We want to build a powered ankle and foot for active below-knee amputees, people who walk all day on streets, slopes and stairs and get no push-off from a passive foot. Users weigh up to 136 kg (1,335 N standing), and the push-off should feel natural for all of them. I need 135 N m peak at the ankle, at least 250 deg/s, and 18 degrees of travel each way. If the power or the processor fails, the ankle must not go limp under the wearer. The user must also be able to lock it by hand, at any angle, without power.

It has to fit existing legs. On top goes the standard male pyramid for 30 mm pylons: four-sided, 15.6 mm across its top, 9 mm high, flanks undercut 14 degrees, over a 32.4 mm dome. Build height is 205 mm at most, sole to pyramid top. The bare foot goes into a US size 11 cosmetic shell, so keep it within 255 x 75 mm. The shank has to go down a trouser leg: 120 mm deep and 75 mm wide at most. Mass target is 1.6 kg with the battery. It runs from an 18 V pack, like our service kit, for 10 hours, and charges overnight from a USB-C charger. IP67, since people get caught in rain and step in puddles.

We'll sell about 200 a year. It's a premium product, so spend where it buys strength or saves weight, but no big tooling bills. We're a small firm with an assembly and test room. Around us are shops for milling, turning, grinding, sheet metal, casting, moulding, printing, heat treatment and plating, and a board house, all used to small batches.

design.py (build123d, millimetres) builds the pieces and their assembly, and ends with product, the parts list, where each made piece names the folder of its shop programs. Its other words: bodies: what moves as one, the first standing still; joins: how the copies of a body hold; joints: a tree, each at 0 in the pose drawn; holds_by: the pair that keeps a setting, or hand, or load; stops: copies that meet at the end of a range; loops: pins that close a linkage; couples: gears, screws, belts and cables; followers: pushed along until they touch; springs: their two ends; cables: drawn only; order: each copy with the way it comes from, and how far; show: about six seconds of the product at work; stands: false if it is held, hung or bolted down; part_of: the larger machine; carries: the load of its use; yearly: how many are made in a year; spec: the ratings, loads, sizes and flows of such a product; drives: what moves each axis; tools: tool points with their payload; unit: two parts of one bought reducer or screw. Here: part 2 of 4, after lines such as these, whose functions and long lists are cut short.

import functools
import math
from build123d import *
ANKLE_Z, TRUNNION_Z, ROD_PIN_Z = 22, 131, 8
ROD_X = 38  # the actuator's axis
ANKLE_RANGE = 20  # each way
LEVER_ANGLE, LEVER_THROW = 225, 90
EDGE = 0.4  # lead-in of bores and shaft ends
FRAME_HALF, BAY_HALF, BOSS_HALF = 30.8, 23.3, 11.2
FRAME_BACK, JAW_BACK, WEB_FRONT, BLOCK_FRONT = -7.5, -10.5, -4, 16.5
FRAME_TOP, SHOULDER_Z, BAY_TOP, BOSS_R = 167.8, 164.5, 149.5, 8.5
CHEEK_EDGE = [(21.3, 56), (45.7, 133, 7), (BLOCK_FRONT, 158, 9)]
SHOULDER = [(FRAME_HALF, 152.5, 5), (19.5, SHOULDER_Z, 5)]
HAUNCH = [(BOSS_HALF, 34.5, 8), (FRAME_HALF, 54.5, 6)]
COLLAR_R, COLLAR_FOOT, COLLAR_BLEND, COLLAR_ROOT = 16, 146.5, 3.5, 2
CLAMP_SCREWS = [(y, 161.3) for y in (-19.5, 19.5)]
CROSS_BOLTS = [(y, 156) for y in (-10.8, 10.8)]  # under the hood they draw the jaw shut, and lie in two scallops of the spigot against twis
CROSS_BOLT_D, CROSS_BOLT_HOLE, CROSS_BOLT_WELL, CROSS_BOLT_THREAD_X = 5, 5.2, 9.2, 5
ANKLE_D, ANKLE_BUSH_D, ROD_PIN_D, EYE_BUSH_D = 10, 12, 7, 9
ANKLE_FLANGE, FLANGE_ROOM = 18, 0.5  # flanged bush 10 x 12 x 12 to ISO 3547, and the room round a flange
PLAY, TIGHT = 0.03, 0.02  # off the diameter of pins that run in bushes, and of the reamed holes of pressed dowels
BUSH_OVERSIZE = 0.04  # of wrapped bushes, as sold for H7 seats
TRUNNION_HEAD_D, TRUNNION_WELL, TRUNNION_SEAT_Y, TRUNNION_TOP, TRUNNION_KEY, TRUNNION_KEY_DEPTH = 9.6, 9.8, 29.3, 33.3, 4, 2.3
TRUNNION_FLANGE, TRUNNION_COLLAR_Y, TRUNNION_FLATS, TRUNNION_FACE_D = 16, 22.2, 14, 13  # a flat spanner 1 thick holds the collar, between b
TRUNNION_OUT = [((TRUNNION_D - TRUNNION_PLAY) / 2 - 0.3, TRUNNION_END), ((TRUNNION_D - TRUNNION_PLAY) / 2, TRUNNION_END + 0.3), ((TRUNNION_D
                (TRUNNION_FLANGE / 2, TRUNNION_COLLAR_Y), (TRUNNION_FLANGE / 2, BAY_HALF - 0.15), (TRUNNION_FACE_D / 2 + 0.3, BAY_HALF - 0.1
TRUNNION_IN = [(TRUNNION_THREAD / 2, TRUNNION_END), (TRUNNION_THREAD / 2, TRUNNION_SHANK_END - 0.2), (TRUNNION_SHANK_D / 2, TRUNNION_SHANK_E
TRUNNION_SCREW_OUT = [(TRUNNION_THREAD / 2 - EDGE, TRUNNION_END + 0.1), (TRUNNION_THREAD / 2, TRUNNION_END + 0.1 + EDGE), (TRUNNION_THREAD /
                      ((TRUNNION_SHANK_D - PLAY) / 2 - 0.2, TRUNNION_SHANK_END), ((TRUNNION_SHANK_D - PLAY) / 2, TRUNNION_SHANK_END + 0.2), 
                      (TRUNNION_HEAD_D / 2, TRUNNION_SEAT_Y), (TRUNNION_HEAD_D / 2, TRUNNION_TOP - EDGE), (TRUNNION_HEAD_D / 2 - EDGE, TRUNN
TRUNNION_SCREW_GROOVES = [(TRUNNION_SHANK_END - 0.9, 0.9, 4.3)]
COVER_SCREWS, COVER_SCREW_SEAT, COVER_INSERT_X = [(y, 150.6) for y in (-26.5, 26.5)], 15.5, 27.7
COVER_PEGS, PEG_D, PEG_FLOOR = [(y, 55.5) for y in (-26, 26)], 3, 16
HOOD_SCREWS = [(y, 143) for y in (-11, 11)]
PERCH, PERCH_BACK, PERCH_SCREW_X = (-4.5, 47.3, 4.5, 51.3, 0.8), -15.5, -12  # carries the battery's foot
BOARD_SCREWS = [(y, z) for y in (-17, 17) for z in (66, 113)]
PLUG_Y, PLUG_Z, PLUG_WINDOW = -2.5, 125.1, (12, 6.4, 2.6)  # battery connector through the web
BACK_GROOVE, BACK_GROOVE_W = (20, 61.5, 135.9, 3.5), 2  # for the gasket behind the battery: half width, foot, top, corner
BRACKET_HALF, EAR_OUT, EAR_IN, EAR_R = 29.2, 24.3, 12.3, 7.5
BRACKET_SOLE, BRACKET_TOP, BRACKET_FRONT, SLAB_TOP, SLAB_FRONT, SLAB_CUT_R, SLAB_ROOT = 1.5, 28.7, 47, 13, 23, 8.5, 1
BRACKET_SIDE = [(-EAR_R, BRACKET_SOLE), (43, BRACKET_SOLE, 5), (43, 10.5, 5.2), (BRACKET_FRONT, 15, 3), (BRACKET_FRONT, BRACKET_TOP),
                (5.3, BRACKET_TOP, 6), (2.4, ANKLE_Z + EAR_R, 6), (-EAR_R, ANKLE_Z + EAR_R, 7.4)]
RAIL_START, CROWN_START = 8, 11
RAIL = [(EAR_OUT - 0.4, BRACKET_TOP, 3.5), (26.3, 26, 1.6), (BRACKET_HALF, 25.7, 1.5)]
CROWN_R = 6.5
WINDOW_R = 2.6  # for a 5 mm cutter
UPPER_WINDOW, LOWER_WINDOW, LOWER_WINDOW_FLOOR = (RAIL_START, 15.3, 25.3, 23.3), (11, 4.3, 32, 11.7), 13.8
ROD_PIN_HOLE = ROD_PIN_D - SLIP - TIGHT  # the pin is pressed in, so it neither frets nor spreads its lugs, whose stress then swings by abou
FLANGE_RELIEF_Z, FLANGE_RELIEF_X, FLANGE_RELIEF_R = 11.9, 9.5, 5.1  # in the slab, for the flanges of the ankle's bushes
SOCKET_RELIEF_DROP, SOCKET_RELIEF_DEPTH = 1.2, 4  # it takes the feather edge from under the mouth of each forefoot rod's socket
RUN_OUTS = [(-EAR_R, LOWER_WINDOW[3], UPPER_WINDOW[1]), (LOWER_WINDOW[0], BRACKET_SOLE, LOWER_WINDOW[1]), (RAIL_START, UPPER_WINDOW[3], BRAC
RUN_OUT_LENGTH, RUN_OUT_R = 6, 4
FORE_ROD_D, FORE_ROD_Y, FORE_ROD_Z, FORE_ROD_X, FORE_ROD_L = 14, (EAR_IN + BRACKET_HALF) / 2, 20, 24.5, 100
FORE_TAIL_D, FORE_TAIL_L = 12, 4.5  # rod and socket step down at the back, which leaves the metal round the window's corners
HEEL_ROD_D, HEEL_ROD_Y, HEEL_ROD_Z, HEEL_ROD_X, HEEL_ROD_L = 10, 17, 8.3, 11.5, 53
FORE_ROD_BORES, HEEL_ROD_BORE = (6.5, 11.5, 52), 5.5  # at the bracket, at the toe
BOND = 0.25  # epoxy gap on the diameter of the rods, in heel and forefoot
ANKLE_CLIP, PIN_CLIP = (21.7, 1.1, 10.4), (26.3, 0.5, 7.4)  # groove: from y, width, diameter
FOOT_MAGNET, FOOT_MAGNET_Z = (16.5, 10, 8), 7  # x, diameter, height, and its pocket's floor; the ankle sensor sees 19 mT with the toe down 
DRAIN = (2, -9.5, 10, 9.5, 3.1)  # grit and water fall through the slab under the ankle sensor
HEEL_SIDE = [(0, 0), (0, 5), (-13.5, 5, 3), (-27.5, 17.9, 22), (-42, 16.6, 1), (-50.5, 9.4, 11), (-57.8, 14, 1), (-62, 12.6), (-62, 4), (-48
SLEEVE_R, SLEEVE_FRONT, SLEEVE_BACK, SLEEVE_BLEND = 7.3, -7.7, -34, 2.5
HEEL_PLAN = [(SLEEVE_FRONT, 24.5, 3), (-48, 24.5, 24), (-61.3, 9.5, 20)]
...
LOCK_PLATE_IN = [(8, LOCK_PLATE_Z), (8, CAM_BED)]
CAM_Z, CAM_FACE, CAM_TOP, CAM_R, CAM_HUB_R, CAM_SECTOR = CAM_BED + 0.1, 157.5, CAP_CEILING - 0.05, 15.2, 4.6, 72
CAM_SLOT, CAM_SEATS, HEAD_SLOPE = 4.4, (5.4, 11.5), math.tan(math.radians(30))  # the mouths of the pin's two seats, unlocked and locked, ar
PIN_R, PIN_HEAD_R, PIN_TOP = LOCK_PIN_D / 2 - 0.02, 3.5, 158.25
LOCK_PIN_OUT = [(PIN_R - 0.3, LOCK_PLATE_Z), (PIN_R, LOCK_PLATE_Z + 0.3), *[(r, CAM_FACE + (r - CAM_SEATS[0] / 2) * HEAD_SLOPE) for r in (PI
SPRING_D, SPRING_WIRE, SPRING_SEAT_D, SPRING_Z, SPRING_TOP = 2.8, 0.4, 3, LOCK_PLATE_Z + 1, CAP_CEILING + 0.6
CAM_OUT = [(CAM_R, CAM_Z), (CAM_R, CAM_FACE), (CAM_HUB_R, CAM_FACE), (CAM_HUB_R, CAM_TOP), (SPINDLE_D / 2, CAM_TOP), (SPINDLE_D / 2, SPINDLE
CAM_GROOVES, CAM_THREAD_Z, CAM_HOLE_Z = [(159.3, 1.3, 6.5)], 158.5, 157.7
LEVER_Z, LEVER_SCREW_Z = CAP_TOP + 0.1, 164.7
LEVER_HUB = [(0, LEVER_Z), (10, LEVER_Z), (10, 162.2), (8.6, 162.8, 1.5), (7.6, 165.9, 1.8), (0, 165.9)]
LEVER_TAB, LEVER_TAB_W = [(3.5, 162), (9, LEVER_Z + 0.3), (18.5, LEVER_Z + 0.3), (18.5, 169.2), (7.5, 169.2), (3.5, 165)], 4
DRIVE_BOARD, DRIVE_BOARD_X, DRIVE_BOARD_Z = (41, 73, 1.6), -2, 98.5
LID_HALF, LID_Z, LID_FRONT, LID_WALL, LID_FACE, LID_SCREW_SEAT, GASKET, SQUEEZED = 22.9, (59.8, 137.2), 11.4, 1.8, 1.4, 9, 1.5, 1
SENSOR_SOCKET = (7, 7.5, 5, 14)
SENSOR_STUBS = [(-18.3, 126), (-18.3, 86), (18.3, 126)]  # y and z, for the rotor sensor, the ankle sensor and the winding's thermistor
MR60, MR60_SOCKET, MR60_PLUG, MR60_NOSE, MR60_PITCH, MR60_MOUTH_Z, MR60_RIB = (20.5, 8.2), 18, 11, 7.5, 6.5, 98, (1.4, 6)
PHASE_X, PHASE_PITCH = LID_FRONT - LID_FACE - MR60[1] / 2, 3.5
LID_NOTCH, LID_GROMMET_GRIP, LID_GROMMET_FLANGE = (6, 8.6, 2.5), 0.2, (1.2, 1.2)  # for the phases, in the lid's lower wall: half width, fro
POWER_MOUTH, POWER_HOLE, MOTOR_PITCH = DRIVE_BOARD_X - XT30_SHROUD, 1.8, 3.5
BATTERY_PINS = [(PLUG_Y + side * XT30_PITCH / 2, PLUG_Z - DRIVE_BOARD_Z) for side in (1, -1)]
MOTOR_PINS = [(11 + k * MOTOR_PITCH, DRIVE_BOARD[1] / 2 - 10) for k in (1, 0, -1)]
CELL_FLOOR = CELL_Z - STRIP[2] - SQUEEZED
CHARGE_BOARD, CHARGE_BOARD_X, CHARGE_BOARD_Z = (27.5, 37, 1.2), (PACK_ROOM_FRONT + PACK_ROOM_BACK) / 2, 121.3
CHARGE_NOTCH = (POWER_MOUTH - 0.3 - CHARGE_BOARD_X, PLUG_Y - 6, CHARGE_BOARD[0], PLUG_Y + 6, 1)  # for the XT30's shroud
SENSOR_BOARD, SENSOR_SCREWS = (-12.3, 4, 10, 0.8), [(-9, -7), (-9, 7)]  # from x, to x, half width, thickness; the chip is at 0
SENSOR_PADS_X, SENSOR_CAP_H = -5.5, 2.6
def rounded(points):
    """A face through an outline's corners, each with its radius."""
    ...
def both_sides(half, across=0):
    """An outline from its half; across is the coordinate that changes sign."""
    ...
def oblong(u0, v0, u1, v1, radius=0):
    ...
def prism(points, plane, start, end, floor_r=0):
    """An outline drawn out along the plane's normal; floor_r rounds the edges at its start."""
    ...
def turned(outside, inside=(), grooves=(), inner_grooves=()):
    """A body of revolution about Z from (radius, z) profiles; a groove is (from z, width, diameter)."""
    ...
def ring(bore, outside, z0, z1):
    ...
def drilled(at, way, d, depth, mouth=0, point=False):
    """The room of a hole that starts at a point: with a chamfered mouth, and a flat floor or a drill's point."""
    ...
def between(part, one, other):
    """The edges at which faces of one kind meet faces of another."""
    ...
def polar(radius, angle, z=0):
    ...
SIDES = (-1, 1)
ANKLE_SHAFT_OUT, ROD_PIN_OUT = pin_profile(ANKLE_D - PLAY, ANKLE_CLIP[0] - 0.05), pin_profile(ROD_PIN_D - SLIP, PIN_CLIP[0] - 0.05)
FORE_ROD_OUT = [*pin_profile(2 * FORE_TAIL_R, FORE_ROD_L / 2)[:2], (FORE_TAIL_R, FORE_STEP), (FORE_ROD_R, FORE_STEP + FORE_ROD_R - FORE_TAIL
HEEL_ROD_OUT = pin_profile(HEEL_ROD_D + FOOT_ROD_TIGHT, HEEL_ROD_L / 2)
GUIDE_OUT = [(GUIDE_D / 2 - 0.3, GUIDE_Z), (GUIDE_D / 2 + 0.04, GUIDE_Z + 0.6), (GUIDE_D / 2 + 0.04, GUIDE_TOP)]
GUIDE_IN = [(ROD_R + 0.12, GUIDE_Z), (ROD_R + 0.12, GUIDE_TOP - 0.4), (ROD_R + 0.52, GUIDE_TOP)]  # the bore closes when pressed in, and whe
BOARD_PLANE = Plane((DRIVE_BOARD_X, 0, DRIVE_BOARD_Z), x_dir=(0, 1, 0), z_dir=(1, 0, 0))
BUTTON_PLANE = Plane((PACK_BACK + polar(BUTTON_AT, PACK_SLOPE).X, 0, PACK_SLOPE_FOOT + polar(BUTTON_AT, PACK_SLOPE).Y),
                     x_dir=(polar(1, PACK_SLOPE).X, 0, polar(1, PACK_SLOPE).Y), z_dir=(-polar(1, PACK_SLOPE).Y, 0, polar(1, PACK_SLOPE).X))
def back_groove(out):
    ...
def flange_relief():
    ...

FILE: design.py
def make_foot_bracket():
    with BuildPart() as bracket:
        add(prism(BRACKET_SIDE, Plane.XZ, 0, BRACKET_HALF))
        # the wall's outer side: ear face, ledges with their run-outs, and the rail over the rod's socket
        add(prism([(-10, UPPER_WINDOW[1]), (RAIL_START, UPPER_WINDOW[1]), (RAIL_START, 35), (-10, 35)], Plane.XZ, EAR_OUT, 35), mode=Mode.SUBTRACT)
        add(prism([(-10, 0), (LOWER_WINDOW[0], 0), (LOWER_WINDOW[0], LOWER_WINDOW[3]), (-10, LOWER_WINDOW[3])], Plane.XZ, EAR_OUT, 35), mode=Mode.SUBTRACT)
        for x, z0, z1 in RUN_OUTS:
            end = x + RUN_OUT_LENGTH
            add(prism([(x, -EAR_OUT), (end, -BRACKET_HALF, RUN_OUT_R), (end + 3, -BRACKET_HALF), (end + 3, -35), (x, -35)], Plane.XY, z0, z1), mode=Mode.SUBTRACT)
        rail = [(EAR_OUT - 5, BRACKET_TOP), *RAIL, (BRACKET_HALF, 20), (35, 20), (35, 35), (EAR_OUT - 5, 35)]
        add(prism([(-p[0], *p[1:]) for p in rail], Plane.YZ, RAIL_START, 50), mode=Mode.SUBTRACT)
        # the fork between the walls
        add(prism([(1, SLAB_TOP), (-EAR_IN, SLAB_TOP, SLAB_ROOT), (-EAR_IN, 35), (1, 35)], Plane.YZ, -10, 50), mode=Mode.SUBTRACT)
        add(prism([(-EAR_IN, 15), (-EAR_IN, BRACKET_TOP, CROWN_R), (-EAR_IN - CROWN_R - 0.3, BRACKET_TOP), (-EAR_IN - CROWN_R - 0.3, 35), (0, 35), (0, 15)], Plane.YZ, CROWN_START, 50), mode=Mode.SUBTRACT)
        add(prism([(55, -EAR_IN), (SLAB_FRONT, -EAR_IN, SLAB_CUT_R), (SLAB_FRONT, 1), (55, 1)], Plane.XY, 0, 15), mode=Mode.SUBTRACT)
        for (x0, z0, x1, z1), floor in ((UPPER_WINDOW, 10), (LOWER_WINDOW, LOWER_WINDOW_FLOOR)):
            add(prism(oblong(x0, z0, x1, z1, WINDOW_R), Plane.XZ, floor, 35), mode=Mode.SUBTRACT)
            add(prism(oblong(x0 - 0.01, z0, x0 + 5, z1), Plane.XZ, EAR_OUT, 35), mode=Mode.SUBTRACT)
        add(drilled((BRACKET_FRONT, -FORE_ROD_Y, FORE_ROD_Z), (-1, 0, 0), FORE_ROD_D, BRACKET_FRONT - FORE_ROD_X - FORE_TAIL_L, EDGE), mode=Mode.SUBTRACT)
        add(drilled((FORE_ROD_X, -FORE_ROD_Y, FORE_ROD_Z), (1, 0, 0), FORE_TAIL_D, FORE_TAIL_L), mode=Mode.SUBTRACT)
        add(drilled((BRACKET_FRONT, -FORE_ROD_Y, FORE_ROD_Z - SOCKET_RELIEF_DROP), (-1, 0, 0), FORE_ROD_D, SOCKET_RELIEF_DEPTH), mode=Mode.SUBTRACT)
        add(drilled((-EAR_R, -HEEL_ROD_Y, HEEL_ROD_Z), (1, 0, 0), HEEL_ROD_D, HEEL_ROD_X + EAR_R, EDGE), mode=Mode.SUBTRACT)
        for x, z, d, face, (y, width, groove) in ((0, ANKLE_Z, ANKLE_D, EAR_OUT, ANKLE_CLIP), (ROD_X, ROD_PIN_Z, ROD_PIN_HOLE, BRACKET_HALF, PIN_CLIP)):
            add(drilled((x, -face, z), (0, 1, 0), d, face - 10, 0.3), mode=Mode.SUBTRACT)
            add(drilled((x, -y, z), (0, -1, 0), groove, width), mode=Mode.SUBTRACT)
        mirror(about=Plane.XZ)
        x, d, _ = FOOT_MAGNET
        add(drilled((x, 0, SLAB_TOP), (0, 0, -1), d + 0.1, SLAB_TOP - FOOT_MAGNET_Z), mode=Mode.SUBTRACT)
        add(prism(flange_relief(), Plane.XY, FLANGE_RELIEF_Z, SLAB_TOP + SLAB_ROOT + 1, SLAB_ROOT), mode=Mode.SUBTRACT)
        add(prism(oblong(*DRAIN), Plane.XY, 0, SLAB_TOP), mode=Mode.SUBTRACT)
    return bracket.part


def make_forefoot_rod():
    narrow, wide, depth = FORE_ROD_BORES
    with BuildPart() as rod:
        add(turned(FORE_ROD_OUT))
        add([drilled((0, 0, FORE_ROD_L / 2), (0, 0, -1), narrow, FORE_ROD_L), drilled((0, 0, FORE_ROD_L / 2), (0, 0, -1), wide, depth, point=True)], mode=Mode.SUBTRACT)
    return rod.part


def make_heel_rod():
    return turned(HEEL_ROD_OUT, [(HEEL_ROD_BORE / 2, side * HEEL_ROD_L / 2) for side in SIDES])


def make_heel():
    with BuildPart() as heel:
        add(prism(HEEL_SIDE, Plane.XZ, -35, 35))
        add([drilled((0, side * HEEL_ROD_Y, HEEL_ROD_Z), (-1, 0, 0), 2 * SLEEVE_R, -SLEEVE_BACK) for side in SIDES])
        fillet([edge for edge in heel.edges(Select.NEW) if edge.center().X < -0.1], SLEEVE_BLEND)
        add(prism(both_sides(HEEL_PLAN, 1), Plane.XY, 0, 25), mode=Mode.INTERSECT)
        fillet(between(heel, lambda f: f.normal_at().Z > 0.01, lambda f: abs(f.normal_at().Z) < 0.01 and f.center().X < SLEEVE_FRONT - 0.5), HEEL_EDGE_R)
        for side in SIDES:
            add(drilled((SLEEVE_FRONT, side * HEEL_ROD_Y, HEEL_ROD_Z), (-1, 0, 0), HEEL_ROD_D + BOND, SLEEVE_FRONT - HEEL_ROD_X + HEEL_ROD_L, EDGE), mode=Mode.SUBTRACT)
    return heel.part

def make_forefoot():
    with BuildPart() as forefoot:
        add(prism(FORE_SECTION, Plane.YZ, 44, 172))
        add(prism(FORE_TOP, Plane.XZ, -40, 40), mode=Mode.INTERSECT)
        instep = lambda f: f.normal_at().Z > 0.9 and abs(f.center().Y) < 10
        fillet(between(forefoot, instep, lambda f: abs(f.center().Y) > 10), FORE_EDGE_R)
        (x0, z0), (x1, z1, _) = FORE_TOP[2:4]
        slope = Plane((x0, 0, z0), x_dir=(0, 1, 0), z_dir=(x0 - x1, 0, z0 - z1))
        add(prism(oblong(FORE_SECTION[-1][0] - 0.3, -70, FORE_SECTION[2][0] + 0.3, 0.3, TOE_SHOULDER_R), slope, -150, 10), mode=Mode.INTERSECT)
        add(prism(FORE_ENDS, Plane.XZ, -40, 40), mode=Mode.INTERSECT)
        add(prism(FORE_PLAN, Plane.XY, 0, 50), mode=Mode.INTERSECT)
        facet = lambda f: abs(f.normal_at().Z) < 0.01 and f.center().X > 135 and 0.05 < abs(f.normal_at().X) < 0.95
        fillet(between(forefoot, facet, lambda f: not facet(f)), TOE_EDGE_R)
        width, depth, radius = TOE_FLUTE
        add([prism(oblong(y - width, -depth, y + width, 20, radius), slope, -70, 10) for y in (FORE_SECTION[-1][0], FORE_SECTION[2][0])], mode=Mode.SUBTRACT)
        add(prism(FORE_WING, Plane.XZ, 15, 40), mode=Mode.SUBTRACT)
        with BuildPart(mode=Mode.PRIVATE) as waist:
            (side, high, upper_r), (_, low, lower_r) = FORE_SECTION[-2:]
            for x, inset in FORE_WAIST:
                with BuildSketch(Plane.YZ.offset(x)):
                    with Locations((inset, 0)):
                        add(rounded([(side + 6 - 0.9 * inset, FORE_SOLE - 1.1), (side, low, lower_r), (side, high + 0.2 * inset + 0.2, upper_r), (side + 6.5, high + 0.2 * inset + 1.9),
                                     (side + 6.5, 35), (-45, 35), (-45, FORE_SOLE - 1.1)]))
            loft()
        add(waist.part, mode=Mode.SUBTRACT)
        # the hollow leans as the front cover does with the toe raised
        with BuildPart(mode=Mode.PRIVATE) as hollow:
            with BuildSketch(Plane.XY.offset(FORE_FLOOR)):
                add(rounded(FORE_HOLLOW))
            extrude(amount=45, dir=(polar(1, ANKLE_RANGE).Y, 0, polar(1, ANKLE_RANGE).X))
        add(hollow.part, mode=Mode.SUBTRACT)
        # hollow inside, but for the sleeves of the rods and a rib under each
        with BuildPart(mode=Mode.PRIVATE) as rooms:
            add(prism(FORE_POCKET, Plane.XZ, -40, 40))
            add(prism(FORE_TOE_ROOM, Plane.XY, 0, FORE_ROD_Z + 3), mode=Mode.INTERSECT)
            for side in SIDES:
                add(drilled((FORE_ROD_X, side * FORE_ROD_Y, FORE_ROD_Z), (1, 0, 0), FORE_SLEEVE_D, FORE_ROD_L + 2.5), mode=Mode.SUBTRACT)
                add(prism(oblong(50, 0, 156, 30), Plane.XZ, side * (FORE_ROD_Y - 3), side * (FORE_ROD_Y - 0.5)) - prism(oblong(134, 10, 146, 16, 2.9), Plane.XZ, -40, 40), mode=Mode.SUBTRACT)
            add(prism(FORE_POCKET, Plane.XZ, -FORE_POCKET_HALF, FORE_POCKET_HALF))
        add(rooms.part, mode=Mode.SUBTRACT)
        for side in SIDES:
            add(drilled((FORE_ROD_X, side * FORE_ROD_Y, FORE_ROD_Z), (1, 0, 0), FORE_ROD_D + BOND, FORE_ROD_L), mode=Mode.SUBTRACT)
    return forefoot.part


def cover_plan(raised):
    """The cover's section, with the panels on its flanks raised by a share of their height."""
    return both_sides([tuple(a + (b - a) * raised for a, b in zip(plain, facet)) for plain, facet in zip(COVER_PLAIN, COVER_FACET)], 1)


def make_front_cover():
    with BuildPart() as cover:
        add([prism(cover_plan(raised), Plane.XY, z0, z1) for raised, z0, z1 in ((0, 20, FACET_Z[0]), (1, *FACET_Z[1:3]), (0, FACET_Z[3], 170))])
        for plain, panel in (FACET_Z[:2], FACET_Z[:1:-1]):
            for step in range(5):
                with BuildSketch(Plane.XY.offset(plain + (panel - plain) * step / 4)):
                    add(rounded(cover_plan((1 - math.cos(math.pi * step / 4)) / 2)))
            loft()
        for outline, beyond, radius in ((CHIN, 10, CHIN_R), (COVER_RIM, 180, RIM_R)):
            add(prism([*outline, (outline[-1][0], beyond), (outline[0][0], beyond)], Plane.XZ, -40, 40), mode=Mode.SUBTRACT)
            fillet([edge for edge in cover.edges(Select.NEW) if edge.center().X > BLOCK_FRONT and edge.center().Z > 21], radius)
        back = [(CHEEK_EDGE[0][0] - 1.4, COVER_FOOT), *CHEEK_EDGE[1:], (BLOCK_FRONT, 175)]
        add(prism([*back, (70, 175), (70, 20), (TONGUE_BACK, 20), (TONGUE_BACK, COVER_FOOT)], Plane.XZ, -40, 40), mode=Mode.INTERSECT)
        for side in SIDES:
            shoulder = [(10, SHOULDER_Z), *reversed(SHOULDER), (FRAME_HALF, 148), (40, 148), (40, 175), (10, 175)]
            haunch = [HAUNCH[0][:2], HAUNCH[1], (FRAME_HALF, 60), (40, 60), (40, HAUNCH[0][1])]
            add(prism([(side * p[0], *p[1:]) for p in shoulder], Plane.YZ, 0, 70), mode=Mode.SUBTRACT)
            add(prism([(side * p[0], *p[1:]) for p in haunch], Plane.YZ, 0, TONGUE_BACK - 2), mode=Mode.SUBTRACT)
            notch = [(10.5, 20), (TONGUE_HALF, 42, 20), (TONGUE_HALF, NOTCH_TOP, NOTCH_R), (40, NOTCH_TOP), (40, 20)]
            add(prism([(side * p[0], *p[1:]) for p in notch], Plane.YZ, 30, 70) & prism(NOTCH_SIDE, Plane.XZ, -45, 45), mode=Mode.SUBTRACT)
            fillet([edge for edge in cover.edges(Select.NEW) if edge.center().X > TONGUE_BACK + 3], NOTCH_EDGE_R)
        fillet(between(cover, lambda f: f.normal_at().X < -0.5 and f.center().Z > COVER_FOOT, lambda f: abs(f.normal_at().Y) > 0.3), SEAM_R)
        # room for the swinging actuator
        with Locations((COVER_ROOM_X, 0)):
            add(turned([(ROD_R + 2, 20), (ROD_R + 2, NOSE_FOOT - 1.5), (BAY_HALF, NOSE_FOOT - 1.5, 8), (BAY_HALF, BAY_TOP),
                        (COVER_NECK_R, BAY_TOP + 3), (COVER_NECK_R, 175)]), mode=Mode.SUBTRACT)
        room = [(BAY_HALF, 40), (BAY_HALF, BAY_TOP), (COVER_NECK_R, BAY_TOP + 3), (COVER_NECK_R, 158), (CAP_R + 0.4, EAR_FOOT)]
        add(prism(both_sides(room), Plane.YZ, 0, COVER_ROOM_X), mode=Mode.SUBTRACT)
        add(prism(oblong(0, -EAR_GAP, COVER_ROOM_X, EAR_GAP), Plane.XY, 150, 175), mode=Mode.SUBTRACT)
        add(prism(both_sides(COVER_POCKET, 1), Plane.XY, 70, 128) & prism([(29.5, 71), (70, 71), (70, 126), (47, 126)], Plane.XZ, -40, 40), mode=Mode.SUBTRACT)
        add(drilled((ROD_X, -BAY_HALF, TRUNNION_Z), (0, 1, 0), TRUNNION_FLANGE + 1.5, 2 * BAY_HALF), mode=Mode.SUBTRACT)
        # pegs below and inserts above fix it to the frame
        for y, z in COVER_PEGS:
            with Locations(Plane((PEG_FLOOR + 1, y, z), z_dir=(1, 0, 0))):
                add(turned([(PEG_D / 2 - 0.5, 0), (PEG_D / 2, 0.7), (PEG_D / 2, 6)]))
        for y, z in COVER_SCREWS:
            add(drilled((COVER_INSERT_X - 8, y, z), (1, 0, 0), 3.5, 13.3), mode=Mode.SUBTRACT)
        # the marks that the lock lever is read by: an open and a shut padlock
        (y0, z0, _), (y1, z1, _) = SHOULDER
        for side in SIDES:
            x, y, z = PADLOCK_AT
            with BuildSketch(Plane((x, side * y, z), x_dir=(-side, 0, 0), z_dir=(0, side * (z1 - z0), y0 - y1))):
                with Locations((0, 0.9)):
                    Circle(2.4)
                    Circle(1.4, mode=Mode.SUBTRACT)
                if side < 0:
                    add(rounded(oblong(-3, 0, 0, 1.8)), mode=Mode.SUBTRACT)
                add(rounded(oblong(-3.1, -3.8, 3.1, 0.6, 0.7)))
            extrude(amount=0.35, both=True, mode=Mode.SUBTRACT)
    return cover.part


def make_hood():
    (y0, z0, blend), top = SHOULDER
    with BuildPart() as hood:
        add(prism(both_sides(HOOD_PLAN, 1), Plane.XY, 125, 170))
        add(prism(both_sides([(2 * y0 - top[0], 125), (2 * y0 - top[0], 2 * z0 - top[1]), (top[0] - 5.65, top[1] + 6)]), Plane.YZ, -50, 0), mode=Mode.INTERSECT)
        fillet(between(hood, lambda f: 0.1 < f.normal_at().Z < 0.9, lambda f: abs(f.normal_at().Z) < 0.01 and abs(f.center().Y) > 20), blend)
        add(prism(HOOD_SIDE, Plane.XZ, -40, 40), mode=Mode.INTERSECT)
        fillet([edge for edge in hood.edges(Select.NEW) if edge.center().X < HOOD_FRONT - 0.1], HOOD_EDGE_R)
        add(prism(oblong(-HOOD_RECESS_HALF, 120, HOOD_RECESS_HALF, HOOD_RECESS_TOP, 3), Plane.YZ, -45, PORT_FACE), mode=Mode.SUBTRACT)
        fillet([edge for edge in hood.edges(Select.NEW) if edge.center().X < PORT_FACE - 0.1], RECESS_EDGE_R)
        add(prism(oblong(-HOOD_RECESS_HALF, 120, HOOD_RECESS_HALF, TOWER[1][1]), Plane.YZ, PORT_FACE, HOOD_WALL), mode=Mode.SUBTRACT)
        # room for battery, collar and clamp screws
        add(prism(oblong(-PACK_NECK - 0.4, 120, PACK_NECK + 0.4, PACK_TOP + 0.4), Plane.YZ, -45, 0), mode=Mode.SUBTRACT)
        add(prism(oblong(PACK_LUG[0] - 0.4, 120, PACK_LUG[2] + 0.4, PACK_LUG[3] + 0.4), Plane.YZ, PACK_LUG_BACK, 0), mode=Mode.SUBTRACT)
        add(ring(0, 2 * COLLAR_R + 0.6, COLLAR_FOOT - 0.3, 170), mode=Mode.SUBTRACT)
        add(prism(both_sides([(JAW_BACK, 15), (-13, 9)], 1), Plane.XY, COLLAR_FOOT - 0.3, 170), mode=Mode.SUBTRACT)
        for y, z in CLAMP_SCREWS:
            add(prism(oblong(y - 3.9, z - 3.9, y + 3.9, 175, 2.5), Plane.YZ, -17.5, 0, 2), mode=Mode.SUBTRACT)
        add([drilled((JAW_BACK, y, z), (-1, 0, 0), CROSS_BOLT_WELL, CROSS_BOLT_D + 0.5) for y, z in CROSS_BOLTS], mode=Mode.SUBTRACT)
        # hollow ears, the window for the battery's tower, the eye for the port cover's stud, and the screws
        for side in SIDES:
            add(prism(oblong(side * 18.5, 139.5, side * 28.3, 152, 2), Plane.YZ, -20, 0), mode=Mode.SUBTRACT)
        with BuildSketch(Plane.YZ):
            add(rounded(both_sides(TOWER)))
            offset(amount=0.25)
        extrude(amount=PORT_FACE, mode=Mode.SUBTRACT)
        add([drilled((PORT_FACE, STUD_Y, PORT_Z), (1, 0, 0), STUD_D, STUD_L), drilled((PORT_FACE + STUD_L, STUD_Y, PORT_Z), (1, 0, 0), STUD_BARB + 0.6, 16)], mode=Mode.SUBTRACT)
        for y, z in HOOD_SCREWS:
            add([drilled((HOOD_WALL, y, z), (1, 0, 0), 3.4, 15), drilled((HOOD_WALL, y, z), (1, 0, 0), 6.4, HOOD_SCREW_SEAT - HOOD_WALL)], mode=Mode.SUBTRACT)
    return hood.part


def cell_plan(room):
    with BuildSketch() as plan:
        add(rounded([CELLS[k] for k in (0, 4, 3, 1)]))
        offset(amount=CELL_D / 2 + room)
    return plan.sketch


@functools.cache
def pack_body():
    """The outside of the battery module, from which its case and base are cut."""
    with BuildPart() as pack:
        add(prism(both_sides(PACK_PLAN, 1), Plane.XY, PACK_FOOT, PACK_TOP))
        slope_top = PACK_BACK + (PACK_TOP - PACK_SLOPE_FOOT) / math.tan(math.radians(PACK_SLOPE))
        add(prism([(0, PACK_FOOT), (0, PACK_TOP), (slope_top, PACK_TOP, 5), (PACK_BACK, PACK_SLOPE_FOOT), (PACK_BACK, 50, 6), (-41, PACK_FOOT)], Plane.XZ, -40, 40), mode=Mode.INTERSECT)
        add(prism(both_sides([*PACK_CHAMFER, (PACK_CHAMFER[1][0], 150)]), Plane.YZ, -50, 0), mode=Mode.INTERSECT)
        with BuildPart(mode=Mode.PRIVATE) as scoop:
            with BuildSketch(Plane.XZ.offset(PACK_HALF + 0.1)):
                add(rounded(PACK_SCOOP))
            with BuildSketch(Plane.XZ.offset(PACK_NECK)):
                with Locations((0, SCOOP_RISE)):
                    add(rounded(PACK_SCOOP))
            loft(ruled=True)
            fillet(scoop.faces().sort_by(Axis.Y)[-1].edges(), SCOOP_ROOT)
            mirror(about=Plane.XZ)
        add(scoop.part, mode=Mode.SUBTRACT)
        fillet([edge for edge in pack.edges(Select.NEW) if edge.center().X < JAW_BACK - 0.4 and edge.center().Z < PACK_SLOPE_FOOT + 1], SCOOP_EDGE_R)
        add(prism(both_sides([(-8.3, 11.5, 3), (7.5, 17, 3)], 1), BUTTON_PLANE, -BUTTON_WELL, 5), mode=Mode.SUBTRACT)
        fillet(pack.edges(Select.NEW), WELL_EDGE_R)
        # the tower with the USB socket's seat and the way for its lead
        width, height, depth = PORT_BODY
        add([prism(both_sides(TOWER), Plane.YZ, HOOD_WALL, TOWER_FRONT), prism(both_sides(TOWER[2:]), Plane.YZ, PORT_FACE, HOOD_WALL)])
        add(prism(oblong(-width / 2 - 0.1, PORT_Z - height / 2 - 0.1, width / 2 + 0.1, PORT_Z + height / 2 + 0.1, 1), Plane.YZ, PORT_FACE, PORT_FACE + depth), mode=Mode.SUBTRACT)
        add(prism(oblong(*TOWER_WAY), Plane.XY, PACK_TOP - 3, PORT_Z), mode=Mode.SUBTRACT)
        # rooms for the cells and the charge board, which slides in two grooves
        with BuildSketch(Plane.XY.offset(CELL_FLOOR)):
            add(cell_plan(0.25))
        extrude(amount=CELL_Z + CELL_L + 0.3 - CELL_FLOOR, mode=Mode.SUBTRACT)
        add(prism(PACK_ROOM_SIDE, Plane.XZ, -20, 20) & prism(both_sides(PACK_ROOM_SECTION), Plane.YZ, -40, 0), mode=Mode.SUBTRACT)
        y0, y1, top = PACK_SIDE_ROOM
        add([prism(oblong(PACK_ROOM_BACK, side * y0, PACK_SEAM, side * y1), Plane.XY, CHARGE_BOARD_Z, top) for side in SIDES], mode=Mode.SUBTRACT)
        half = CHARGE_BOARD[1] / 2 + 0.2
        add(prism(oblong(PACK_ROOM_BACK, -half, PACK_ROOM_FRONT, half), Plane.XY, CHARGE_BOARD_Z - 0.1, CHARGE_BOARD_Z + CHARGE_BOARD[2] + 0.1), mode=Mode.SUBTRACT)
        for y0, y1, front in ((-19, -13.5, PACK_ROOM_FRONT), (-4.5, 4.5, PERCH_BACK - 2), (13.5, 19, PACK_ROOM_FRONT)):
            add(prism(oblong(-38, y0, front, y1, 0.8), Plane.XY, PACK_FOOT + 1.8, CELL_FLOOR - 1.5), mode=Mode.SUBTRACT)
    return pack.part


def make_battery_case():
    with BuildPart() as case:
        add(pack_body())
        split(bisect_by=Plane.YZ.offset(PACK_SEAM), keep=Keep.BOTTOM)
        y0, y1, length = LAP
        add([prism(oblong(side * y0, LAP_Z[0], side * y1, LAP_Z[1]), Plane.YZ, PACK_SEAM, PACK_SEAM + length) for side in SIDES])
        for y, z in PACK_SCREWS:
            add(drilled((PACK_SEAM, y, z), (-1, 0, 0), 4, 5.8), mode=Mode.SUBTRACT)
        half = SWITCH[0] / 2 + 0.1
        add(prism(oblong(-half, -half, half, half), BUTTON_PLANE, SWITCH_TOP - SWITCH[2], 0), mode=Mode.SUBTRACT)
        add(drilled(BUTTON_PLANE.origin, -BUTTON_PLANE.z_dir, 6, 11), mode=Mode.SUBTRACT)
    return case.part


def port_outline(size):
    width, height, radius = size
    return oblong(PLUG_Y - width / 2, PLUG_Z - height / 2, PLUG_Y + width / 2, PLUG_Z + height / 2, radius)


def make_battery_base():
    with BuildPart() as base:
        add(pack_body())
        split(bisect_by=Plane.YZ.offset(PACK_SEAM), keep=Keep.TOP)
        _, y1, length = LAP
        add(prism(oblong(-y1 - LAP_GAP, LAP_Z[0] - 0.3, y1 + LAP_GAP, LAP_Z[1] + 0.3), Plane.YZ, PACK_SEAM, PACK_SEAM + length + 0.3), mode=Mode.SUBTRACT)
        for y, z in PACK_SCREWS:
            add([drilled((PACK_SCREW_X, y, z), (-1, 0, 0), 3.4, 15, 1.65), drilled((PACK_SCREW_X, y, z), (1, 0, 0), 6.7, 1)], mode=Mode.SUBTRACT)
        # the module comes off backward: its lug lies under the hood's screws, and its foot is screwed to the frame's perch from below
        add(prism(oblong(*PACK_LUG), Plane.YZ, PACK_LUG_BACK, JAW_BACK) & prism(oblong(-20, PACK_TOP, 20, 150), Plane.YZ, -20, 0))
        add([drilled((PACK_LUG_BACK, y, z), (1, 0, 0), 3.4, 5) for y, z in HOOD_SCREWS], mode=Mode.SUBTRACT)
        y0, z0, y1, z1, _ = PERCH
        add(prism(oblong(y0 - 0.3, z0, y1 + 0.3, z1 + 0.3), Plane.YZ, PERCH_BACK - 0.4, 0), mode=Mode.SUBTRACT)
        add(drilled((PERCH_SCREW_X, 0, PACK_FOOT), (0, 0, 1), 3.4, 4, 1.65), mode=Mode.SUBTRACT)
        add(prism(port_outline(PLUG_WINDOW), Plane.YZ, PACK_ROOM_FRONT - 1, 0), mode=Mode.SUBTRACT)
        add(drilled((*VENT_AT, PACK_TOP), (0, 0, -1), VENT_D, 4), mode=Mode.SUBTRACT)
    return base.part


def make_power_button():
    length, width, height = BUTTON
    with BuildPart() as button:
        add(prism(oblong(-length / 2, -width / 2, length / 2, width / 2, 1.8), Plane.XY, -0.6, -0.6 - height, 0.5))
        add(drilled((0, 0, -0.6 - height), (0, 0, 1), PLUNGER_D + 0.1, height - 0.9), mode=Mode.SUBTRACT)
    return button.part


def make_lock_lever():
    with BuildPart() as lever:
        add(prism(LEVER_TAB, Plane.XZ, -LEVER_TAB_W / 2, LEVER_TAB_W / 2))
        fillet(lever.edges(), 0.9)
        with BuildSketch(Plane.XZ):
            add(rounded(LEVER_HUB))
        revolve(axis=Axis.Z)
        add(drilled((0, 0, LEVER_SCREW_Z), (0, 0, 1), 5.6, 6), mode=Mode.SUBTRACT)
        add(drilled((0, 0, LEVER_Z), (0, 0, 1), 2.9, 6), mode=Mode.SUBTRACT)
        # socket for the spindle's flats, and the arc in which the stop pin runs
        with BuildSketch(Plane.XY.offset(LEVER_Z)):
            Circle(SPINDLE_D / 2 + 0.1)
            Rectangle(2 * SPINDLE_D, SPINDLE_FLATS + 0.1, mode=Mode.INTERSECT)
        extrude(amount=SPINDLE_TOP - LEVER_Z, mode=Mode.SUBTRACT)
        end = LEVER_THROW / 2 - math.degrees(0.15 / STOP_PIN_R)
        with BuildSketch(Plane.XY.offset(LEVER_Z)):
            SlotArc(Edge.make_three_point_arc(*(polar(STOP_PIN_R, 180 + a) for a in (-end, 0, end))), 2.3)
        extrude(amount=1.9, mode=Mode.SUBTRACT)
    return lever.part


def lead_way(angle):
    """The axis of a motor lead's hole, from the point where it leaves the barrel, outward."""
    slant = math.radians(LEAD_SLANT)
    return Axis(polar(BARREL_R, angle, BEARING_NUT_Z + (BARREL_R - LEAD_R) / math.tan(slant)), polar(math.sin(slant), angle, math.cos(slant)))


def make_motor_housing():
    with BuildPart() as housing:
        add(turned(HOUSING_OUT, HOUSING_IN, HOUSING_GROOVES, HOUSING_INNER_GROOVES))
        for side in SIDES:
            add(drilled((0, side * TRUNNION_FLAT, TRUNNION_Z), (0, side, 0), TRUNNION_FLANGE + FLANGE_ROOM, 5), mode=Mode.SUBTRACT)
            add(drilled((0, side * TRUNNION_FLAT, TRUNNION_Z), (0, -side, 0), TRUNNION_BUSH_D, TRUNNION_FLAT - TRUNNION_FLOOR, 0.3), mode=Mode.SUBTRACT)
        for way in map(lead_way, LEAD_ANGLES):
            add(drilled(way.position + way.direction * 3, -way.direction, LEAD_HOLE, 14), mode=Mode.SUBTRACT)
        add(drilled(polar(14, ENCODER_ANGLE, ENCODER_Z), polar(1, ENCODER_ANGLE), LEAD_HOLE, 5), mode=Mode.SUBTRACT)
        for angle in CAP_SCREW_ANGLES:
            add(drilled(polar(14, angle, CAP_SCREW_Z), polar(1, angle), 2.2, 5), mode=Mode.SUBTRACT)
    return housing.part


def make_bearing_nut():
    """It clamps the outer rings of the pair; a tube spanner takes its four notches."""
    with BuildPart() as nut:
        add(turned(BEARING_NUT_OUT, [(BEARING_NUT_BORE / 2, BEARING_NUT_Z), (BEARING_NUT_BORE / 2, BEARING_Z)]))
        with PolarLocations(BEARING_NUT_BORE / 2, 4):
            add(ring(0, BEARING_NUT_NOTCH, BEARING_NUT_Z, BEARING_Z), mode=Mode.SUBTRACT)
    return nut.part


def make_nose():
    with BuildPart() as nose:
        add(turned(NOSE_OUT, NOSE_IN, NOSE_GROOVES))
        for side in SIDES:
            floor = (0, side * NOSE_VENT_FLOOR, NOSE_VENT_Z)
            add([drilled(floor, (0, side, 0), NOSE_VENT_PATCH[0] + 1, 5), drilled(floor, (0, -side, 0), NOSE_VENT_D, 5)], mode=Mode.SUBTRACT)
    return nose.part

def make_cap():
    angle, width, top, radius = CAP_NOTCH
    with BuildPart() as cap:
        add(turned(CAP_OUT, CAP_IN))
        add(prism(oblong(-width / 2, 140, width / 2, top, radius), Plane((0, 0, 0), x_dir=polar(1, angle + 90), z_dir=polar(1, angle)), 5, 25), mode=Mode.SUBTRACT)
        for angle in CAP_SCREW_ANGLES:
            add(drilled(polar(14, angle, CAP_SCREW_Z), polar(1, angle), 2.2, 6), mode=Mode.SUBTRACT)
            add(drilled(polar(CAP_SCREW_SEAT, angle, CAP_SCREW_Z), polar(1, angle), 4.2, 2), mode=Mode.SUBTRACT)
        add(drilled((STOP_PIN_R, 0, CAP_TOP), (0, 0, -1), 2 - TIGHT, 3), mode=Mode.SUBTRACT)
        add(drilled((LOCK_R, 0, CAP_CEILING), (0, 0, 1), SPRING_SEAT_D, SPRING_TOP - CAP_CEILING), mode=Mode.SUBTRACT)
    return cap.part


def make_push_rod():
    with BuildPart() as rod:
        add(turned(ROD_OUT, [(0, ROD_OUT[0][1]), (0, ROD_WELL_Z), (ROD_WELL_D / 2, ROD_WELL_Z), *ROD_IN], inner_grooves=ROD_INNER_GROOVES))
        add(prism(EYE_SIDE, Plane.XZ, -15, 15), mode=Mode.INTERSECT)
        for side in SIDES:
            ramp = polar(4, 90 - EYE_RAMP)
            flat = [(BOSS_HALF, 0), (BOSS_HALF, EYE_FLAT_TOP), (BOSS_HALF + ramp.X, EYE_FLAT_TOP + ramp.Y), (BOSS_HALF + ramp.X, 0)]
            add(prism([(side * y, z) for y, z in flat], Plane.YZ, -15, 15), mode=Mode.SUBTRACT)
            add(drilled((0, side * BOSS_HALF, ROD_PIN_Z), (0, -side, 0), EYE_BUSH_D, BOSS_HALF + 1, 0.3), mode=Mode.SUBTRACT)
        add(drilled((0, -15, NUT_PIN_Z), (0, 1, 0), 2.5 - TIGHT, 10), mode=Mode.SUBTRACT)
    return rod.part


def make_guide_bush():
    return turned(GUIDE_OUT, GUIDE_IN)


def make_nut_retainer():
    with BuildPart() as retainer:
        add(turned(RETAINER_OUT, RETAINER_IN))
        with BuildSketch(Plane.XZ):
            add(rounded(oblong(*RETAINER_RELIEF)))
        revolve(axis=Axis.Z, mode=Mode.SUBTRACT)
        add([drilled((side * SPANNER_R, 0, RETAINER_TOP), (0, 0, -1), SPANNER_D, SPANNER_DEPTH, point=True) for side in SIDES], mode=Mode.SUBTRACT)
    return retainer.part


def make_rotor_shaft():
    with BuildPart() as shaft:
        add(turned(SHAFT_OUT))
        add(drilled((0, 0, SHAFT_FOOT), (0, 0, 1), SCREW_D, SCREW_TOP - SHAFT_FOOT, EDGE), mode=Mode.SUBTRACT)
        add(drilled((0, 0, SHAFT_TOP), (0, 0, -1), SHAFT_MAGNET[0] + 0.1, MAGNET_POCKET), mode=Mode.SUBTRACT)
        add(drilled((0, -10, CROSS_PIN_Z), (0, 1, 0), 3 - TIGHT, 20), mode=Mode.SUBTRACT)
        with BuildSketch(Plane.YZ.offset(SHAFT_END_D / 2 - 1.2)):
            with Locations((0, KEY_Z)):
                SlotOverall(KEY[2], KEY[0], rotation=90)
        extrude(amount=3, mode=Mode.SUBTRACT)
    return shaft.part


def make_lock_disc():
    with BuildPart() as disc:
        add(turned(DISC_OUT, DISC_IN))
        with PolarLocations(LOCK_R, LOCK_HOLES):
            add(ring(0, LOCK_HOLE_D, DISC_Z, DISC_TOP), mode=Mode.SUBTRACT)
        add(prism(oblong(0, -KEY[0] / 2, SHAFT_END_D / 2 + 1, KEY[0] / 2), Plane.XY, BEARING_TOP, DISC_TOP), mode=Mode.SUBTRACT)
    return disc.part


def make_lock_plate():
    with BuildPart() as plate:
        add(turned(LOCK_PLATE_OUT, LOCK_PLATE_IN))
        add(prism(oblong(-20, -20, CAM_BED_X, 20), Plane.XY, LOCK_PLATE_TOP, CAM_BED), mode=Mode.SUBTRACT)
        add(drilled((LOCK_R, 0, CAM_BED), (0, 0, -1), LOCK_PIN_D, CAM_BED - LOCK_PLATE_Z), mode=Mode.SUBTRACT)
        for x, y in SENSOR_SCREWS:
            add(drilled((x, y, LOCK_PLATE_TOP), (0, 0, -1), 2, 6), mode=Mode.SUBTRACT)
        for angle in CAP_SCREW_ANGLES:
            add(drilled(polar(6, angle, CAP_SCREW_Z), polar(1, angle), 2, 12), mode=Mode.SUBTRACT)
    return plate.part


def make_lock_pin():
    with BuildPart() as pin:
        add(turned(LOCK_PIN_OUT))
        add(drilled((0, 0, PIN_TOP), (0, 0, -1), SPRING_SEAT_D, PIN_TOP - SPRING_Z), mode=Mode.SUBTRACT)
    return pin.part


def make_lock_spring():
    """The room that its coils take"""
    return ring(SPRING_D - 2 * SPRING_WIRE, SPRING_D, 0, SPRING_TOP - SPRING_Z)


def cam_plan():
    """The cam's sector, round its hub."""
    with BuildSketch() as plan:
        Circle(CAM_R)
        add(rounded([(0, 0), *[tuple(polar(3 * CAM_R, 180 + a))[:2] for a in (-CAM_SECTOR, 0, CAM_SECTOR)]]), mode=Mode.INTERSECT)
        Circle(CAM_HUB_R)
        fillet(plan.vertices().sort_by_distance((0, 0, 0))[:2], 3)
    return plan.sketch


def cam_track():
    """The middle of the cam's slot, from the seat in which the pin is unlocked to that in which it is locked."""
    return [polar(LOCK_R, 180 + a) for a in (-LEVER_THROW / 2, 0, LEVER_THROW / 2)]


def make_lock_cam():
    """The pin hangs in the slot by its conical head. In the deep seat it is free to fall into the disc; the cam lifts it out of there, and the shallow seat is a detent."""
    with BuildPart() as cam:
        add(turned(CAM_OUT, grooves=CAM_GROOVES))
        with BuildSketch(Plane.XY.offset(CAM_Z)):
            add(cam_plan())
            SlotArc(Edge.make_three_point_arc(*cam_track()), CAM_SLOT, mode=Mode.SUBTRACT)
        extrude(amount=SPINDLE_TOP - CAM_Z, mode=Mode.INTERSECT)
        for place, mouth in zip(cam_track()[::2], CAM_SEATS):
            with Locations(place):
                add(turned([(1, CAM_FACE - (mouth / 2 - 1) * HEAD_SLOPE), (mouth / 2, CAM_FACE)]), mode=Mode.SUBTRACT)
        for side in SIDES:
            add(prism(oblong(-6, side * SPINDLE_FLATS / 2, 6, side * 6), Plane.XY, LEVER_Z, SPINDLE_TOP), mode=Mode.SUBTRACT)
        add(drilled((0, 0, SPINDLE_TOP), (0, 0, -1), 2.5, SPINDLE_TOP - CAM_HOLE_Z, point=True), mode=Mode.SUBTRACT)
    return cam.part


def make_trunnion():
    with BuildPart() as trunnion:
        add(turned(TRUNNION_OUT, TRUNNION_IN))
        with BuildSketch():
            Rectangle(2 * TRUNNION_FLANGE, TRUNNION_FLATS)
        extrude(amount=TRUNNION_TOP, mode=Mode.INTERSECT)
    return trunnion.part


def make_trunnion_screw():
    with BuildPart() as part:
        add(turned(TRUNNION_SCREW_OUT, grooves=TRUNNION_SCREW_GROOVES))
        add(drilled((0, 0, TRUNNION_TOP), (0, 0, -1), TRUNNION_KEY, TRUNNION_KEY_DEPTH + 0.5, point=True), mode=Mode.SUBTRACT)
        with BuildSketch(Plane.XY.offset(TRUNNION_TOP)):
            RegularPolygon(TRUNNION_KEY / 2 + 0.02, 6, major_radius=False)
        extrude(amount=-TRUNNION_KEY_DEPTH, mode=Mode.SUBTRACT)
    return part.part


def make_trunnion_bush():
    return turned(TRUNNION_BUSH_OUT, TRUNNION_BUSH_IN)


def make_ankle_shaft():
    return turned(ANKLE_SHAFT_OUT)


def make_rod_pin():
    return turned(ROD_PIN_OUT)


def make_shield():
    """It carries the upper stop; its skirt stiffens it and centres it in the nose."""
    return turned(SHIELD_OUT, SHIELD_IN)


def make_lower_stop():
    return ring(*LOWER_STOP[:2], 0, LOWER_STOP[2])


def make_upper_stop():
    return ring(*UPPER_STOP[:2], 0, UPPER_STOP[2])


def make_cell_pad():
    with BuildPart() as pad:
        add(cell_plan(-1))
        extrude(amount=GASKET)
    return pad.part


def make_cell_insulator():
    with BuildPart() as insulator:
        add(prism(INSULATOR, Plane.XY, 0, INSULATOR_T))
        add([drilled((x, y, 0), (0, 0, 1), d, INSULATOR_T) for x, y, d in INSULATOR_HOLES], mode=Mode.SUBTRACT)
    return insulator.part


def lid_outline(inset):
    """The board lid's rim, about the drive board's middle."""
    return oblong(-LID_HALF + inset, LID_Z[0] - DRIVE_BOARD_Z + inset, LID_HALF - inset, LID_Z[1] - DRIVE_BOARD_Z - inset, 4 - inset)


def lid_notch(out, back=WEB_FRONT + SQUEEZED):
    """The notch for the phases' grommet, in the plan of the shank."""
    half, front, corner = LID_NOTCH
    return both_sides([(back, -half - out), (front + out, -half - out, corner + out)], 1)


def make_board_lid():
    """Drawn on the drive board's plane: x across the shank, y up, z to the front."""
    rim, front, board_top = WEB_FRONT + SQUEEZED - DRIVE_BOARD_X, LID_FRONT - DRIVE_BOARD_X, DRIVE_BOARD[2]
    with BuildPart() as lid:
        add(prism(lid_outline(0), Plane.XY, front, rim, 1.5))
        add(prism(lid_outline(LID_WALL), Plane.XY, rim, front - LID_FACE), mode=Mode.SUBTRACT)
        for y, z in BOARD_SCREWS:
            with Locations((y, z - DRIVE_BOARD_Z)):
                add(turned([(3, board_top), (3, front - 4), (3.8, front - 3), (3.8, front - 1)]))
                add([ring(0, 2.9, 0, front), ring(0, 5.2, LID_SCREW_SEAT - DRIVE_BOARD_X, front)], mode=Mode.SUBTRACT)
        for y, z in SENSOR_STUBS:
            add(drilled((y, z - DRIVE_BOARD_Z, front), (0, 0, -1), SENSOR_SOCKET[2] + 0.2, LID_FACE), mode=Mode.SUBTRACT)
        (thick, high), inner, mouth = MR60_RIB, MR60[0] / 2 + 0.15, MR60_MOUTH_Z - DRIVE_BOARD_Z
        add([prism(oblong(side * inner, mouth, side * (inner + thick), mouth + MR60_SOCKET), Plane.XY, front - LID_FACE - high, front - LID_FACE) for side in SIDES])
        notch = prism(lid_notch(0), Plane.XY, LID_Z[0], LID_Z[0] + LID_WALL)
        add(notch.moved(BOARD_PLANE.location.inverse()), mode=Mode.SUBTRACT)
        add(drilled((LID_VENT_AT[0], LID_VENT_AT[1] - DRIVE_BOARD_Z, front), (0, 0, -1), LID_VENT_D, LID_FACE), mode=Mode.SUBTRACT)
    return lid.part


def make_lid_grommet():
    """It is threaded on the phases before their plug. A flange on each side of the wall keeps it in its notch, which the lid's gasket closes; the inner one clears the drive board."""
    wide, thick = LID_GROMMET_FLANGE
    with BuildPart() as grommet:
        add([prism(lid_notch(LID_GROMMET_GRIP), Plane.XY, 0, LID_WALL), prism(lid_notch(wide), Plane.XY, -thick, 0),
             prism(lid_notch(wide, BOARD_FACE + 1), Plane.XY, LID_WALL, LID_WALL + thick)])
        with Locations([(PHASE_X, k * PHASE_PITCH) for k in (-1, 0, 1)]):
            add(ring(0, PHASE_D, -thick, LID_WALL + thick), mode=Mode.SUBTRACT)
    return grommet.part


def make_lid_gasket():
    with BuildPart() as gasket:
        add(prism(lid_outline(0), Plane.XY, 0, GASKET))
        add(prism(lid_outline(LID_WALL), Plane.XY, 0, GASKET), mode=Mode.SUBTRACT)
    return gasket.part


def make_back_gasket():
    with BuildPart() as gasket:
        add(prism(back_groove(BACK_GROOVE_W / 2 - 0.1), Plane.XY, 0, GASKET))
        add(prism(back_groove(0.1 - BACK_GROOVE_W / 2), Plane.XY, 0, GASKET), mode=Mode.SUBTRACT)
    return gasket.part


def make_sensor_cap():
    x0, x1, half, thick = SENSOR_BOARD
    with BuildPart() as cap:
        add(prism(oblong(x0 - 1.1, -half - 1.1, x1 + 1.1, half + 1.1, 2.5), Plane.XY, thick + SENSOR_CAP_H, 0.1, 1))
        add(prism(oblong(x0 - 0.15, -half - 0.15, x1 + 0.15, half + 0.15, 1.5), Plane.XY, 0, thick), mode=Mode.SUBTRACT)
        add(prism(oblong(-6.7, -4.8, x1 - 0.2, 4.8, 1), Plane.XY, 0, thick + 1.3), mode=Mode.SUBTRACT)
        add(prism(oblong(x0 - 2, -1.5, SENSOR_PADS_X, 1.5), Plane.XY, 0, thick + 1.8), mode=Mode.SUBTRACT)
        with Locations(SENSOR_SCREWS):
            add(ring(0, 4.4, 0, thick + 1.7), mode=Mode.SUBTRACT)
    return cap.part


def make_port_cover():
    """Its plug fills the socket round the tongue. One end is a strap with a stud, and a nail gets under the other"""
    width, height, thick = PORT_COVER
    with BuildPart() as cover:
        with BuildSketch():
            SlotOverall(USB_MOUTH[0] + PORT_GRIP, USB_MOUTH[1] + PORT_GRIP)
        extrude(amount=PORT_PLUG)
        chamfer(cover.edges().group_by(Axis.Z)[-1], EDGE)
        add(slab(USB_TONGUE[0] + 0.2, USB_TONGUE[1] + 0.2, PORT_PLUG, 0.2).moved(Pos(0, 0, USB_TONGUE[2] - 0.5)), mode=Mode.SUBTRACT)
        add(prism(oblong(-width / 2, -height / 2, width / 2, height / 2, 1.5), Plane.XY, -thick, 0, 0.6))
        for x0, x1 in ((-width / 2, -width / 2 + 3), (STUD_Y - 4, STUD_Y - 2.2)):
            add(prism(oblong(x0, -height, x1, height), Plane.XY, -thick / 2, 0), mode=Mode.SUBTRACT)
        with Locations((STUD_Y, 0)):
            add(turned([(STUD_D / 2, 0), (STUD_D / 2, STUD_L), (STUD_BARB / 2, STUD_L), (STUD_D / 2 - 0.3, STUD_L + 2)]))
    return cover.part


def circuit_board(x0, y0, x1, y1, thick, holes=(), corner=1.5):
    with BuildPart() as board:
        add(prism(oblong(x0, y0, x1, y1, corner), Plane.XY, 0, thick))
        for x, y, d in holes:
            add(drilled((x, y, 0), (0, 0, 1), d, thick), mode=Mode.SUBTRACT)
    return board.part


def make_drive_board():
    width, length, thick = DRIVE_BOARD
    holes = [*[(y, z - DRIVE_BOARD_Z, 2.7) for y, z in BOARD_SCREWS], *[(*pin, POWER_HOLE) for pin in BATTERY_PINS + MOTOR_PINS]]
    return circuit_board(-width / 2, -length / 2, width / 2, length / 2, thick, holes, 2)


def make_charge_board():
    length, width, thick = CHARGE_BOARD
    with BuildPart() as board:
        add(circuit_board(-length / 2, -width / 2, length / 2, width / 2, thick))
        add(prism(oblong(*CHARGE_NOTCH), Plane.XY, 0, thick), mode=Mode.SUBTRACT)
    return board.part


def make_sensor_board():
    x0, x1, half, thick = SENSOR_BOARD
    return circuit_board(x0, -half, x1, half, thick, [(x, y, 2.2) for x, y in SENSOR_SCREWS])


# Bought parts have their outer sizes only: no threads, balls, rollers, windings or contacts
def screw(kind, d, length):
    """Cap (ISO 4762), button (ISO 7380), countersunk (ISO 10642) and pan head (ISO 7045) screws."""
    head, high, key = {("cap", 2.5): (4.5, 2.5, 2), ("cap", 3): (5.5, 3, 2.5), ("cap", 5): (8.5, 5, 4), ("button", 2.5): (4.7, 1.3, 1.5),
                       ("button", 3): (5.7, 1.65, 2), ("countersunk", 3): (6.7, 0, 2), ("pan", 2): (4, 1.6, 0)}[kind, d]
    shank = [(0.38 * d, -length), (d / 2, -length + 0.12 * d)]
    top = {"cap": [(d / 2, 0), (head / 2, 0), (head / 2, 0.9 * high), (0.46 * head, high)], "countersunk": [(d / 2, (d - head) / 2), (head / 2, 0)],
           "button": [(d / 2, 0), (head / 2, 0), (head / 2, 0.2 * high), (0.3 * head, high, 0.3 * d)], "pan": [(d / 2, 0), (head / 2, 0), (head / 2, high, 0.5 * d)]}[kind]
    with BuildPart() as part:
        add(turned(shank + top))
        with BuildSketch(Plane.XY.offset(high)):
            if key:
                RegularPolygon(key / 2, 6, major_radius=False)
            else:
                Rectangle(d, 0.25 * d)
                Rectangle(0.25 * d, d)
        extrude(amount=-0.45 * d, mode=Mode.SUBTRACT)
    return part.part


def o_ring(bore, cord):
    with BuildPart() as part:
        Torus((bore + cord) / 2, cord / 2)
    return part.part


def flanged_bush(bore, outside, length, flange):
    """Its flange, 1 thick, stands on z = 0."""
    r = (outside + BUSH_OVERSIZE) / 2
    return turned([(r - 0.3, 1 - length), (r, 1.5 - length), (r, 0), (flange / 2, 0), (flange / 2, 1)], [(bore / 2, 1 - length), (bore / 2, 1)])


def circlip(groove, thick, width, eye):
    """An internal circlip in its groove, with its gap toward +y."""
    with BuildPart() as clip:
        with BuildSketch():
            Circle(groove / 2)
            Circle(groove / 2 - width, mode=Mode.SUBTRACT)
            add(rounded([(0, 0), tuple(polar(groove, 60))[:2], tuple(polar(groove, 120))[:2]]), mode=Mode.SUBTRACT)
            with Locations([polar(groove / 2 - eye - 0.3, angle) for angle in (52, 128)]):
                Circle(eye)
                Circle(0.45 * eye, mode=Mode.SUBTRACT)
        extrude(amount=thick)
    return clip.part


def make_stator():
    return turned([(18.5, STACK_Z - END_TURN), (18.5, STACK_Z), (STATOR_D / 2 - 0.02, STACK_Z), (STATOR_D / 2 - 0.02, STACK_TOP), (18.5, STACK_TOP), (18.5, STACK_TOP + END_TURN, 1)],
                  [(12.5, STACK_Z - END_TURN), (12.5, STACK_Z), (STATOR_BORE / 2, STACK_Z), (STATOR_BORE / 2, STACK_TOP), (12.5, STACK_TOP), (12.5, STACK_TOP + END_TURN, 1)])


def make_roller_screw():
    with BuildPart() as part:
        shank = (SCREW_D - PLAY) / 2
        add(turned([(SCREW_D / 2 - 0.5, SCREW_FOOT), (SCREW_D / 2, SCREW_FOOT + 0.5), (SCREW_D / 2, SHAFT_FOOT - 1), (shank, SHAFT_FOOT - 1), (shank, SCREW_TOP - 0.5), (shank - 0.5, SCREW_TOP)]))
        add(drilled((0, -10, CROSS_PIN_Z), (0, 1, 0), 3.2, 20), mode=Mode.SUBTRACT)
    return part.part


def make_roller_nut():
    with BuildPart() as nut:
        add(turned([(NUT_D / 2 - 0.5, NUT_Z), (NUT_D / 2 - 0.01, NUT_Z + 0.5), (NUT_D / 2 - 0.01, NUT_TOP)], [(SCREW_D / 2 + 0.04, NUT_Z), (SCREW_D / 2 + 0.04, NUT_TOP)]))
        add(drilled((0, -11.3, NUT_PIN_Z), (0, 1, 0), 2.5, 4), mode=Mode.SUBTRACT)
    return nut.part


def make_bearing_inner():
    bore, _, width = BEARING
    return turned([(8.5, 0), (8.5, 2), (11.75, 2, 1.4), (11.75, width - 2, 1.4), (8.5, width - 2), (8.5, width)], [(bore / 2, 0), (bore / 2, width)])


def make_shaft_nut():
    with BuildPart() as nut:
        with BuildSketch():
            RegularPolygon(6.5, 6, major_radius=False)
            Circle(SHAFT_END_D / 2, mode=Mode.SUBTRACT)
        extrude(amount=4)
    return nut.part


def make_key():
    with BuildPart() as key:
        with BuildSketch(Plane.YZ):
            SlotOverall(KEY[2], KEY[0], rotation=90)
        extrude(amount=KEY[1])
    return key.part


def make_rod_seal():
    """Its lips face both ways: against water outside, and grease inside."""
    return turned([(12.4, 0), (13, 1.2), (13.6, 0), (14.6, 0), (14.4, 1.9), (14.6, 3.8), (13.6, 3.8), (13, 2.6), (12.4, 3.8)], [(ROD_R - 0.3, 0), (ROD_R + 0.05, 1.9), (ROD_R - 0.3, 3.8)])


def make_cell():
    return turned([(8.8, 0), (CELL_D / 2, 0.5), (CELL_D / 2, CELL_CAN - 0.5), (8.8, CELL_CAN), (3.3, CELL_CAN), (3.3, CELL_L)])


def slab(length, width, thick, radius=0):
    return prism(oblong(-length / 2, -width / 2, length / 2, width / 2, radius), Plane.XY, 0, thick)


def keyed(width, height):
    """A flat connector's nose; the key is at its +x end, which is the XT30's minus pole."""
    w, h = width / 2 - 0.8, height / 2 - 0.8
    return [(-w, -h), (w - 1, -h), (w, -h + 1), (w, h), (-w, h)]


def shrouded(size, length, nose):
    """The half of a flat connector whose pins stand in a keyed shroud, with its mouth at z = 0."""
    with BuildPart() as part:
        add(slab(*size, length, 1.8))
        add(prism(keyed(*size), Plane.XY, 0, nose + 0.2), mode=Mode.SUBTRACT)
    return part.part


def nosed(size, length, nose):
    """The other half, with its shoulder at z = 0."""
    with BuildPart() as part:
        add(slab(*size, -length, 0.5))
        add(prism(keyed(*size), Plane.XY, 0, nose))
    return part.part


def keyed_round(d, length):
    """A round connector's nose, with a flat for a key."""
    with BuildPart() as nose:
        with BuildSketch():
            Circle(d / 2 - 1.2)
            add(rounded(oblong(d / 2 - 1.8, -d, d, d)), mode=Mode.SUBTRACT)
        extrude(amount=length)
    return nose.part

def round_socket(size):
    """An elbow socket: its mouth at z = 0 looks down, and its back lies on the lid, through which the stub goes."""
    d, length, stub, _ = size
    back = -d / 2 - 0.1
    with BuildPart() as part:
        add(prism([(back, -d / 2), (d / 2, -d / 2, d / 2), (d / 2, d / 2, d / 2), (back, d / 2)], Plane.XY, 0, length))
        add(drilled((back, 0, length - d / 2), (-1, 0, 0), stub, LID_FACE))
        add(keyed_round(d, 4.2), mode=Mode.SUBTRACT)
    return part.part


def round_plug(size):
    d, _, _, length = size
    with BuildPart() as part:
        add(turned([(d / 2 - 1, -length), (d / 2, -length + 4), (d / 2, 0)]))
        add(keyed_round(d, 4))
    return part.part
